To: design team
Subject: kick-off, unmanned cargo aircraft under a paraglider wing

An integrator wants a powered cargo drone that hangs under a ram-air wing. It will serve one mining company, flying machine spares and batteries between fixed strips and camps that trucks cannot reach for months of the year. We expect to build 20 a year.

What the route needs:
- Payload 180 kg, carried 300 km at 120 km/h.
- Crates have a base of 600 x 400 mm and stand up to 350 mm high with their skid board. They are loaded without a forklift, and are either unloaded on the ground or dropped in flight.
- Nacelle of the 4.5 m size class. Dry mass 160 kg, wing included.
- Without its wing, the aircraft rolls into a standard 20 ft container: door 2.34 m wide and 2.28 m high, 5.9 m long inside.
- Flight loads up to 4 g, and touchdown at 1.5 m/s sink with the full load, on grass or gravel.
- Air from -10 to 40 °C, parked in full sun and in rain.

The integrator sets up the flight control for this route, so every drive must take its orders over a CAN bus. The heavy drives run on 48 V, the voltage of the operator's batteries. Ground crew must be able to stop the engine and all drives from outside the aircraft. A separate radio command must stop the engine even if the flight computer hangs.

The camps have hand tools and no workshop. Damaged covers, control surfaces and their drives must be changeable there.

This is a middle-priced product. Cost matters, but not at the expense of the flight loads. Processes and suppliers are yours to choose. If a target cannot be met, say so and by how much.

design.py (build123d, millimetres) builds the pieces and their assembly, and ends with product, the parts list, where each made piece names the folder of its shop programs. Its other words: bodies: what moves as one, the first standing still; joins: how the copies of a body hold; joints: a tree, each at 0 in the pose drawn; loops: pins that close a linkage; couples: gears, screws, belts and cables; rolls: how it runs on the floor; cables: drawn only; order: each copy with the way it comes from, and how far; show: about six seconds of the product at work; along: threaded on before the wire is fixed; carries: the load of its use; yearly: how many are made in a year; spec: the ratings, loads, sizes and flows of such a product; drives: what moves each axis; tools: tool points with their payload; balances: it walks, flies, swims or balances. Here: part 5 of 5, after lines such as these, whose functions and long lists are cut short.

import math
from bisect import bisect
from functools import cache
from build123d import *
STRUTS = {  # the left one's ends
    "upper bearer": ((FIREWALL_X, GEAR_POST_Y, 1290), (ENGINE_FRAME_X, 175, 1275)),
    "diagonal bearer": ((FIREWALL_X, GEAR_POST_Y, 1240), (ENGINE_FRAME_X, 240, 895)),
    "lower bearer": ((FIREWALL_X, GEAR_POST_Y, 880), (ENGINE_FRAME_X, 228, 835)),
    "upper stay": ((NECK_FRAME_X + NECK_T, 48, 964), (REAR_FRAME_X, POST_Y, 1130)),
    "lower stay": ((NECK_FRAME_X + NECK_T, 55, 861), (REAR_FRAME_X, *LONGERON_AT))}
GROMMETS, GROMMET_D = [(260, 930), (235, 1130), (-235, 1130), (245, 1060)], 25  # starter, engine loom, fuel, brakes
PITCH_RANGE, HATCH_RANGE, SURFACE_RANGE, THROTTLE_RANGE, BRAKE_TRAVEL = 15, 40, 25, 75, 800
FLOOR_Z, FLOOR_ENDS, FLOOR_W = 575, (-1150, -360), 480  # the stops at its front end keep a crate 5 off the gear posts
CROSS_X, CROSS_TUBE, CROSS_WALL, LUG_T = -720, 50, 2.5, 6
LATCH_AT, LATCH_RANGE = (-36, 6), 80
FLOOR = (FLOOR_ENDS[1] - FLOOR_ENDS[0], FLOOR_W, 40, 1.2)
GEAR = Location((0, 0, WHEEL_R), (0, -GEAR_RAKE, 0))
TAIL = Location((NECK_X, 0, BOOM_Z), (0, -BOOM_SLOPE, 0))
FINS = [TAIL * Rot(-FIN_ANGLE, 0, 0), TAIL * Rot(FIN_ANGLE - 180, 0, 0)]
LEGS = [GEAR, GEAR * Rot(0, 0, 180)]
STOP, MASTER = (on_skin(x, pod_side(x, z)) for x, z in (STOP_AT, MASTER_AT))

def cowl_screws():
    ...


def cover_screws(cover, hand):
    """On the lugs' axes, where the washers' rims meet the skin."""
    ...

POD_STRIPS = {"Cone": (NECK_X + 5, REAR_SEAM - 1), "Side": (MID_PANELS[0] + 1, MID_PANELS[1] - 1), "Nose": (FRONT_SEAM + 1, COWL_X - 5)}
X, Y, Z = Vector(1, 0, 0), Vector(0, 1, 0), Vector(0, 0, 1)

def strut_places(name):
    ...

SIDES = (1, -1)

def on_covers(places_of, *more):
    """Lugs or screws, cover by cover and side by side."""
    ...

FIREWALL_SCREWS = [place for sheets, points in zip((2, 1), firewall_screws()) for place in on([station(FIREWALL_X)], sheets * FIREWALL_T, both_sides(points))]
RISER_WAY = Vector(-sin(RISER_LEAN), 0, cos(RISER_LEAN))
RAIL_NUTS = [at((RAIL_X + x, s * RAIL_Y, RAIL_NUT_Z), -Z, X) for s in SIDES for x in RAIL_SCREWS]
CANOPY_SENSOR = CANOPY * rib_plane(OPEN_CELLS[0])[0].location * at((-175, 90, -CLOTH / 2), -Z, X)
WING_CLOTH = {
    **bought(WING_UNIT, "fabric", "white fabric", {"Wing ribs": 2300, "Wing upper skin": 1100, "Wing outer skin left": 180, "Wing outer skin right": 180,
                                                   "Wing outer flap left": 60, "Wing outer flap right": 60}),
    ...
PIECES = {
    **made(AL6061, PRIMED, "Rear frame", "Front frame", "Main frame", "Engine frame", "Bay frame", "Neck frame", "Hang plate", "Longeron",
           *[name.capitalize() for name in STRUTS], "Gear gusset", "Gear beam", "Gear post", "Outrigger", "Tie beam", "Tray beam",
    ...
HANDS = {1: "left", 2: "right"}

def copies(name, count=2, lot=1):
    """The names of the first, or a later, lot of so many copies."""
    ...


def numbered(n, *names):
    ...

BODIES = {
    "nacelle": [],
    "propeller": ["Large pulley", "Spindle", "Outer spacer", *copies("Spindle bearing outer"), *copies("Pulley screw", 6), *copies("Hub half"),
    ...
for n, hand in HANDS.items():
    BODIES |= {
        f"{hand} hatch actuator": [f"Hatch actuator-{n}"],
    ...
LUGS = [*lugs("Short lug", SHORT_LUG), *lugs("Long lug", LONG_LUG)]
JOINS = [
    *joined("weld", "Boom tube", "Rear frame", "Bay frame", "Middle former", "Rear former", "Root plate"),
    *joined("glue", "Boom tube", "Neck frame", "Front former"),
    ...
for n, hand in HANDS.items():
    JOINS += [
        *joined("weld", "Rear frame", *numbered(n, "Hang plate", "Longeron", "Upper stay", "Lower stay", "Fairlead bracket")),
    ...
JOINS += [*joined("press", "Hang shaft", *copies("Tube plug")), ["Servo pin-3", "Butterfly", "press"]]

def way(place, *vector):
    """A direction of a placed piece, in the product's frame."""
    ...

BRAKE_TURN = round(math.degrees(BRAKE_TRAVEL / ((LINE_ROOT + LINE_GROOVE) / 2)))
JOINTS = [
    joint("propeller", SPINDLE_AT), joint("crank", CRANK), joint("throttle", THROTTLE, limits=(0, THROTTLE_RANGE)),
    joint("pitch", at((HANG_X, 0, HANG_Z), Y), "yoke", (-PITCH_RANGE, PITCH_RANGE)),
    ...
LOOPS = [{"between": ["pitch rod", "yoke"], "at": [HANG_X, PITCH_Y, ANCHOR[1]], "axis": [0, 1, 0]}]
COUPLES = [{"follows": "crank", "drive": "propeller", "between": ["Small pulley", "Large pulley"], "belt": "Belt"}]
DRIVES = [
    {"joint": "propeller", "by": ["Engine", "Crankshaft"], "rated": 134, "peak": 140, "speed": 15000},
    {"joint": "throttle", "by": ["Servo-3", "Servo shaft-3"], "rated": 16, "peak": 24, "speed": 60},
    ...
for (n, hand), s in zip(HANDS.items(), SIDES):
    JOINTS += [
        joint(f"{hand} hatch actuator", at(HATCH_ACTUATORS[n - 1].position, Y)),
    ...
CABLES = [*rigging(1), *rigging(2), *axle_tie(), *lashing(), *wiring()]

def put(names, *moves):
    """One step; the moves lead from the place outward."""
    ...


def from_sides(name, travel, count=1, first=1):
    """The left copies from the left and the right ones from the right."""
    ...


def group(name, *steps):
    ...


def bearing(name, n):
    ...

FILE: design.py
def frame_steps():
    aft = way(TAIL, -1, 0, 0)
    return [
        put("Bay frame"), put(["Winch tray", "Avionics tray"], X * 50), put(copies("Tray beam"), X * 50),
        *[put(f"{name.capitalize()}-{n}", way(place, 0, 0, 450)) for name in STRUTS if "stay" in name for n, place in enumerate(strut_places(name), 1)],
        put("Rear frame", X * 50), put("Neck frame", -X * 50), put("Boom tube", aft * 920),
        put(copies("Longeron"), X * 50), put(copies("Hang plate"), X * 50), *from_sides("Main frame", 300),
        put("Tank tray", -Z * 40), put(copies("Battery tray"), Z * 40), put("Front frame", X * 50),
        put(copies("Gear post"), Z * 700), put(copies("Outrigger"), -Z * 40), put("Tie beam", -X * 90), put(copies("Hinge lug"), -Z * 100),
        put("Cross tube-1", Y * 450), *from_sides("Cross cap", 30), put(copies("Fairlead bracket"), -X * 30),
        put(copies("Line guide"), Z * 80), put(copies("Antenna shelf"), -X * 30),
        *[put(name, aft * 1550) for name in ("Front former", "Middle former", "Rear former")],
        put("Root plate", aft * 50), *[put(lug, way(place, 0, 0, 15)) for lug, _, place in LUGS],
        put(copies("Gear gusset"), X * 50), put("Gear beam", way(GEAR, 0, 0, -250)),
        *[put(copies(name.capitalize()), X * 50) for name in STRUTS if "bearer" in name], put("Engine frame", X * 50),
        put("Firewall left", Y * 350), put("Firewall right", -Y * 350), put("Firewall", Z * 950), put(copies("Firewall screw", len(FIREWALL_SCREWS)), X * 20),
        *from_sides("Beam spacer", 300, 4), put(copies("Nut bar", 4), way(GEAR, 0, 0, 5), way(GEAR, 125, 0, 0), -Z * 350),
        put(copies("Grommet", len(GROMMETS)), X * 20),
        put(copies("Fairlead"), Z * 30), put(copies("Fairlead", 2, 2), -Z * 20), put(copies("Fairlead", 2, 3), Z * 30),
        put(copies("Isolator", 4), X * 40), put(copies("Rebound ring", 4), -X * 28)]


def yoke_steps():
    return [
        *from_sides("Hang housing", -40), *from_sides("Housing screw", 30, 4), put(bearing("Hang", 1), Y * 40), put(bearing("Hang", 2), -Y * 40),
        put("Encoder reader", -Y * 40), put(copies("Reader screw"), Y * 30),
        put(copies("Buffer bolt"), -Y * 130), put(copies("Standoff", 2, 3), Y * 120), put(copies("Pitch buffer"), Y * 60), put(copies("Buffer nut"), Y * 30),
        put(["Short sleeve", "Long sleeve"], Z * 250), put(["Pitch actuator", "Pitch rod"], -Z * 250), put("Pitch anchor", Y * 400),
        *from_sides("Rod washer", 30, first=5), *from_sides("Rod screw", 30, first=5),
        put("Hang arm-3", Y * 80, Z * 300), put("Yoke pin-3", -Y * 140), put("Yoke washer-3", Y * 30), put("Yoke nut-3", Y * 30),
        put("Encoder ring", Z * 150), put("Hang shaft", Y * 740),
        *from_sides("Hang sleeve", 190), *from_sides("Wiper", 120), *from_sides("Hang arm", 50), *from_sides("Tube plug", 30),
        put(copies("Arm bolt", 3), -X * 90), put(copies("Arm washer", 3), X * 25), put(copies("Arm nut", 3), X * 25),
        *[put(numbered(n, "Hatch actuator", "Hatch rod"), Y * s * 27, Z * 250, Y * s * 250) for n, s in zip(HANDS, SIDES)],
        put("Anchor rod-1", Y * 560), *from_sides("Rod washer", 30), *from_sides("Rod screw", 30)]


def hatch_steps():
    count = len(RAIL_NUTS)
    return [
        group("hatch", put("Floor"), put("Cross tube-2", -Z * 50), *from_sides("Keelson", 200), put("Stop bar", Y * 260), *from_sides("Cross cap", 30, first=3),
              put(copies("Cargo rail"), Z * 60), *from_sides("Rail washer", 30, count // 2), *from_sides("Rail nut", 30, count // 2),
              put(copies("Rail screw", count), Z * 60), put(["Cargo release", "Release latch"], Z * 40), put(copies("Release screw"), Z * 60),
              put(copies("Release nut"), -Z * 30)),
        put("@hatch", -Z * 35, -X * 8, -Z * 250), *from_sides("Hinge pin", 30), *from_sides("Hinge washer", -25), *from_sides("Hinge nut", -25),
        put("Anchor rod-2", Y * 700), *from_sides("Rod washer", 150, first=3), *from_sides("Rod screw", 150, first=3),
        put("Hatch skin", -Z * 200), put(copies("Hatch bead")) | {"in_place": "poured"}]

def winch_steps(n):
    return [
        group(f"winch {n}", put(f"Drum-{n}"), put(bearing("Drum", 2 * n - 1), -X * 30), put(bearing("Drum", 2 * n), X * 30),
              put(f"Pedestal-{2 * n - 1}", -X * 30), put(f"Pedestal-{2 * n}", X * 30), *from_sides("Line keeper", 40, first=2 * n - 1),
              put(copies("Keeper pin", 2, n), X * 120), put(numbered(n, "Winch motor", "Winch shaft"), -X * 50), put(copies("Motor screw", 4, n), -X * 30)),
        put(f"@winch {n}", Y * SIDES[n - 1] * 18, Z * 110, -X * 20, Y * SIDES[n - 1] * 350), put(copies("Foot screw", 4, n), -Z * 30)]


def systems_steps():
    return [
        put(copies("Winch driver"), Z * 75, X * 150, Y * 450), put("Power box", Z * 60, Y * 450), put(copies("Unit screw", 6), -Z * 30),
        put("Altimeter", -Z * 60), put(copies("Unit screw", 2, 4), Z * 30), *winch_steps(1), *winch_steps(2),
        group("autopilot", put("Autopilot case"), put(copies("Board spacer", 4), Z * 40), put("Autopilot board", Z * 40),
              put(copies("Board screw", 4), Z * 40), put(copies("Case socket"), X * 20), put(copies("Case socket", 2, 2), -X * 20)),
        put("@autopilot", Z * 30, Y * 450), put(["Navigation unit", "Radio", "Converter"], Z * 30, Y * 450),
        put(copies("Avionics screw", 8), Z * 50), put(copies("Avionics nut", 8), -Z * 40, Y * 450),
        put("Lid gasket", Y * 450), put("Case lid", Z * 5, Y * 450), put(copies("Lid screw", 4), Z * 20),
        put("Satellite antenna", Z * 40), put("Antenna nut-1", -Z * 20), put("Link antenna", -Z * 40), put("Antenna nut-2", Z * 20),
        put("Fuel pump", -Y * 60), put(copies("Pump screw"), Y * 30), put("Distributor", Y * 60), put(copies("Pump screw", 2, 2), -Y * 30),
        put("Tank", Z * 350), put("Fuel cock", -Z * 40), put("Starter battery", Z * 40, Y * 250), put("Drive battery", Z * 40, -Y * 250),
        put([*copies("Tank strap"), *copies("Battery strap")]) | {"in_place": "tied"}]


def fin_steps(n):
    """Ruddervator and servo go into the finished fin, and come out the same way."""
    u, v, w = (way(FINS[n - 1], axis) for axis in (X, Y, Z))
    return [
        group(f"ruddervator {n}", put(f"Ruddervator hoop-{n}"), put(f"Ruddervator shaft-{n}", v * 800), put(numbered(n, "Front core", "Rear core"), w * 30),
              put(f"Ruddervator skin-{2 * n - 1}", w * 30), put(f"Ruddervator skin-{2 * n}", -w * 30)),
        group(f"servo {n}", put(numbered(n, "Servo", "Servo shaft")), put(f"Root stub-{n}", v * 30), put(f"Servo pin-{n}", w * 30)),
        group(f"fin {n}", put(f"Fin spar-{n}"), put(f"Mid rib-{n}", u * 50), put(f"Tip rib-{n}", v * 30), put(f"Tail skid-{n}", v * 50),
              put(f"Tail arm-{n}", v * 50), put(f"Root rib-{n}", -v * 100), put(copies("Servo nut", 4, n), v * 20), put(f"Spar plug-{n}", -v * 120),
              put(f"Tip bush-{n}", -v * 20), *[put(f"Fin skin {half}-{n}", w * s * 8, w * s * 80 - v * 60) for half, s in zip("AB", SIDES)],
              put(f"Fin rim-{n}") | {"in_place": "poured"},
              put(f"Fin front strip-{n}", u * 50), put(f"Fin rear strip-{n}", -u * 50), put(f"@ruddervator {n}", w * 80), put(f"Tip stub-{n}", v * 170),
              put(f"@servo {n}", -v * 170), put(copies("Servo screw", 4, n), -v * 80), put(copies("Stub pin", 2, n), w * 50),
              put(numbered(n, "Castor stem", "Castor fork", "Tail wheel"), way(TAIL, 0, 0, -60)), put(f"Castor nut-{n}", way(TAIL, 0, 0, 30))),
        put(f"@fin {n}", v * 150)]


def skin_steps():
    up, outs = way(TAIL, Z), [way(place, Z) for place in cowl_screws()]
    return [
        put("Boom keel", -up * 250), *fin_steps(1), *fin_steps(2), put("Root cheek", up * 200), put(copies("Fin screw", 4), way(TAIL, -65, 0, 0)),
        group("cowl ring", put("Cowl ring"), *[put(f"Anchor nut-{k}", -out * 20) for k, out in enumerate(outs, 1)]), put("@cowl ring", X * 120),
        group("switch panel", put("Side panel left"), put("Stop button", way(STOP, 0, 0, 60)), put("Panel nut-1", way(STOP, 0, 0, -60)),
              put("Master switch", way(MASTER, 0, 0, 60)), put("Panel nut-2", way(MASTER, 0, 0, -60))),
        put("@switch panel", Y * 60 - Z * 42, Y * 500), put("Side panel right", -Y * 60 - Z * 42, -Y * 500), put("Deck", Z * 300),
        *[put(f"{name} {hand}", Y * s * 500) for name in ("Nose panel", "Tail cone") for hand, s in zip(HANDS.values(), SIDES)],
        put("Boom top", up * 250), put([f"Boom batten {k}" for k in "ABCDE"], up * 250),
        *[put(f"{name} strip {hand}", Y * s * 100) for name in (*POD_STRIPS, "Boom") for hand, s in zip(HANDS.values(), SIDES)],
        *[put(f"Cover screw-{k}", way(place, 0, 0, 20)) for k, place in enumerate(on_covers(cover_screws), 1)],
        put(["Front seam tape", "Rear seam tape", "Ridge tape"], Z * 600), put("Belly eye", -Z * 40), put("Filler collar", Z * 40), put("Filler cap", Z * 80)]


def leg_steps(n):
    out, up, ahead = Y * SIDES[n - 1], way(GEAR, Z), way(GEAR, X)
    return [
        group(f"wheel {n}", put(numbered(n, "Rim", "Tyre")), put(bearing("Wheel", 2 * n - 1), -out * 40), put(f"Wheel spacer-{n}", out * 100),
              put(bearing("Wheel", 2 * n), out * 40), put(f"Brake disc-{n}", -out * 30), put(copies("Disc screw", 4, n), -out * 30),
              put(f"Calliper-{n}", ahead * 26, -out * 60)),
        group(f"leg {n}", put(f"Leg leaf-{n}"), put(f"Upper fairing rib-{n}", -out * 220), put(f"Lower fairing rib-{n}", -up * 280),
              put(f"Leg fairing A-{n}", way(LEGS[n - 1], 150, 0, 0)), put(f"Leg fairing B-{n}", way(LEGS[n - 1], -150, 0, 0)),
              put(f"Calliper plate-{n}", out * 30), put(f"Axle-{n}", out * 30), put(copies("Axle screw", 4, n), -out * 50), put(f"Tie eye-{n}", -out * 30),
              put(f"@wheel {n}", out * 150), put(f"Axle washer-{n}", out * 40), put(f"Axle nut-{n}", out * 40), put(copies("Calliper screw", 2, n), -out * 30)),
        put(f"@leg {n}", out * 400 - up * 20), put(copies("Leg bolt", 4, n), -up * 300)]


def engine_steps():
    return [
        group("bearing stack", put("Stub shaft"), put(bearing("Spindle", 2), -X * 160), put("Inner spacer", -X * 150), put("Outer spacer", -X * 150),
              put(bearing("Spindle", 1), -X * 110)),
        group("spindle", put("Spindle"), put("@bearing stack", -X * 100), put("Large pulley", -X * 130), put(copies("Pulley screw", 6), -X * 30),
              put("Eccentric", -X * 90)),
        group("crank pulley", put("Small pulley"), put("Pulley flange-1", -X * 20), put(copies("Flange screw, thread lock", 4), -X * 20)),
        group("power unit", put(["Engine", "Crankshaft", "Carburettor", "Butterfly", "Air filter", "Cooling shroud", "Manifold", *copies("Plug cap")]),
              put(["Servo-3", "Servo shaft-3"], -Y * 50), put(copies("Servo screw", 4, 3), -Y * 80), put("Servo pin-3", Z * 30),
              put("Engine plate", X * 100), put(copies("Engine screw", 4), X * 40), put("@crank pulley", X * 70), put("Crank washer", X * 20),
              put("Crank screw", X * 40), put("@spindle", X * 80), put("Stub washer", -X * 48), put("Stub nut", -X * 44),
              put("Belt", X * 320), put("Pulley flange-2", X * 30), put(copies("Flange screw, thread lock", 4, 2), X * 20), put("Lock screw", Z * 60)),
        put(copies("Snubbing washer", 4), X * 30), put(copies("Standoff", 4), X * 30), put("@power unit", X * 600), put(copies("Mount bolt", 4), X * 190),
        put(copies("Snubbing washer", 4, 2), -X * 20), put(copies("Isolator nut", 4), -X * 20), put("Exhaust", Y * 10, -Z * 400), put("Cowl", X * 450),
        *[put(f"Cowl screw-{k}", way(place, 0, 0, 30)) for k, place in enumerate(cowl_screws(), 1)],
        put(["Cowl edge strip", "Cowl strip left", "Cowl strip right"], Z * 250),
        group("propeller", put("Hub half-1"), put(copies("Propeller blade"), X * 50), put("Hub half-2", X * 50), put(copies("Hub bolt", 4), X * 70),
              put(copies("Hub nut", 4), -X * 20)),
        put("@propeller", X * 50), put(copies("Propeller bolt", 6), X * 80)]


def rigging_steps():
    return [
        put(copies("Shackle"), RISER_WAY * 80), *from_sides("Yoke pin", 90), *from_sides("Yoke washer", -30), *from_sides("Yoke nut", -30),
        put(WING_CLOTH, Z * 100), put("Canopy sensor", way(CANOPY_SENSOR, 0, 0, 80), way(CANOPY_SENSOR, 290, 405, 0))]


def as_copies(entry):
    """A piece of which there is only one stands for its first copy."""
    if isinstance(entry, dict):
        return {key: as_copies(value) for key, value in entry.items()}
    if isinstance(entry, list):
        return [as_copies(value) for value in entry]
    return f"{entry}-1" if entry in PIECES else entry


product = {
    "name": "Soft-wing cargo drone",
    "yearly": 20,
    "pieces": PIECES,
    "bodies": as_copies(BODIES),
    "joins": as_copies(JOINS),
    "joints": JOINTS,
    "loops": LOOPS,
    "couples": as_copies(COUPLES),
    "rolls": {"along": [1, 0, 0], "wheels": [[f"{hand} {wheel}", f"{piece}-{n}"] for n, hand in HANDS.items()
                                             for wheel, piece in (("wheel", "Tyre"), ("tail wheel", "Tail wheel"))]},
    "drives": as_copies(DRIVES),
    # The nacelle hangs level with the load's middle 240 behind the front stops, and 6 degrees nose up when empty,
    # which yoke and ruddervators trim out. The load is given over the cross tube
    "tools": [{"on": "Floor-1", "at": [CROSS_X, 0, FLOOR_Z + FLOOR[3]], "payload_kg": 180}],
    "balances": True,  # it flies
    # 12 V: generator (170 W) and starter battery, through the master switch to the power box. Starter and box have two 10 mm2 leads each.
    #   Drives, 30 A: drive relay, then a 4 mm2 cable with CAN to the distributor. It takes 20 A with all on, 25 A at the servos' peak.
    #   Autopilot, 3 A, and radio, 2 A: unswitched, each on its own fuse in the power box, so that no drive's fault reaches them.
    # 48 V, 80 A: drive battery, charged by the converter; two 10 mm2 leads to the power box's contactor.
    # 5 V 1 A and 3.3 V 0.3 A: regulators on the autopilot board.
    # Winch motors: 48 V, 35 A peak, each from its winch driver by a 4 mm2 cable; each encoder has its own cable to that driver.
    # Winch drivers (4 mm2), pitch and hatch actuators (4 A, drivers and sensors built in): 48 V and CAN, one cable each from the power box.
    # Distributor, one socket, cable and fuse each: two ruddervator servos (5 A), throttle servo with starter relay (5 A), two callipers (3 A),
    #   fuel pump with its shut-off (3 A), cargo release (4 A), pitch encoder (1 A). Servos and encoder have CAN in the same cable.
    # Autopilot, one cable to a socket: power box; engine's speed pickup and its head and exhaust thermocouples; navigation unit, and from it
    #   the altimeter; radio. Each antenna has its coaxial cable. The canopy sensor reports by radio.
    # Stop button: its NC contact feeds the coils of contactor, drive relay and ignition relay, so it cuts all drives, pump and starter.
    # The ignition relay earths the ignition when it drops: by that button, by the radio's kill relay, which has its own cable into the
    #   coil's circuit, or by the board, whose watchdog lets go if the processor hangs.
    "cables": CABLES,
    "order": as_copies([*frame_steps(), *yoke_steps(), *systems_steps(), *hatch_steps(), *skin_steps(), *leg_steps(1), *leg_steps(2),
                        *engine_steps(), *rigging_steps()]),
    "carries": [{"on": copies("Cargo rail"), "newtons": 1770}],
    "show": [
        {"move": {"throttle": THROTTLE_RANGE, "propeller": 1080, "pitch": PITCH_RANGE, "roll": 700}, "seconds": 1.8},
        {"move": {"propeller": 1800, "left brake winch": 900, "left ruddervator": 22, "right ruddervator": 22, "roll": 1100}, "seconds": 1},
        {"move": {"propeller": 2520, "left brake winch": 0, "right brake winch": 900, "left ruddervator": -22, "right ruddervator": -22, "roll": 1500}, "seconds": 1},
        {"move": {"propeller": 3240, "right brake winch": 0, "left ruddervator": 0, "right ruddervator": 0, "hatch": 22, "pitch": 4, "roll": 1950}, "seconds": 1.2},
        {"move": {"propeller": 3600, "release": LATCH_RANGE, "roll": 2100}, "seconds": 0.4},
        {"move": {"throttle": 0, "propeller": 4320, "hatch": 0, "release": 0, "pitch": -6, "left brake winch": BRAKE_TURN, "right brake winch": BRAKE_TURN,
                  "roll": 2400}, "seconds": 1.6}],
    "spec": {"grams": 160000, "volts": 48}}
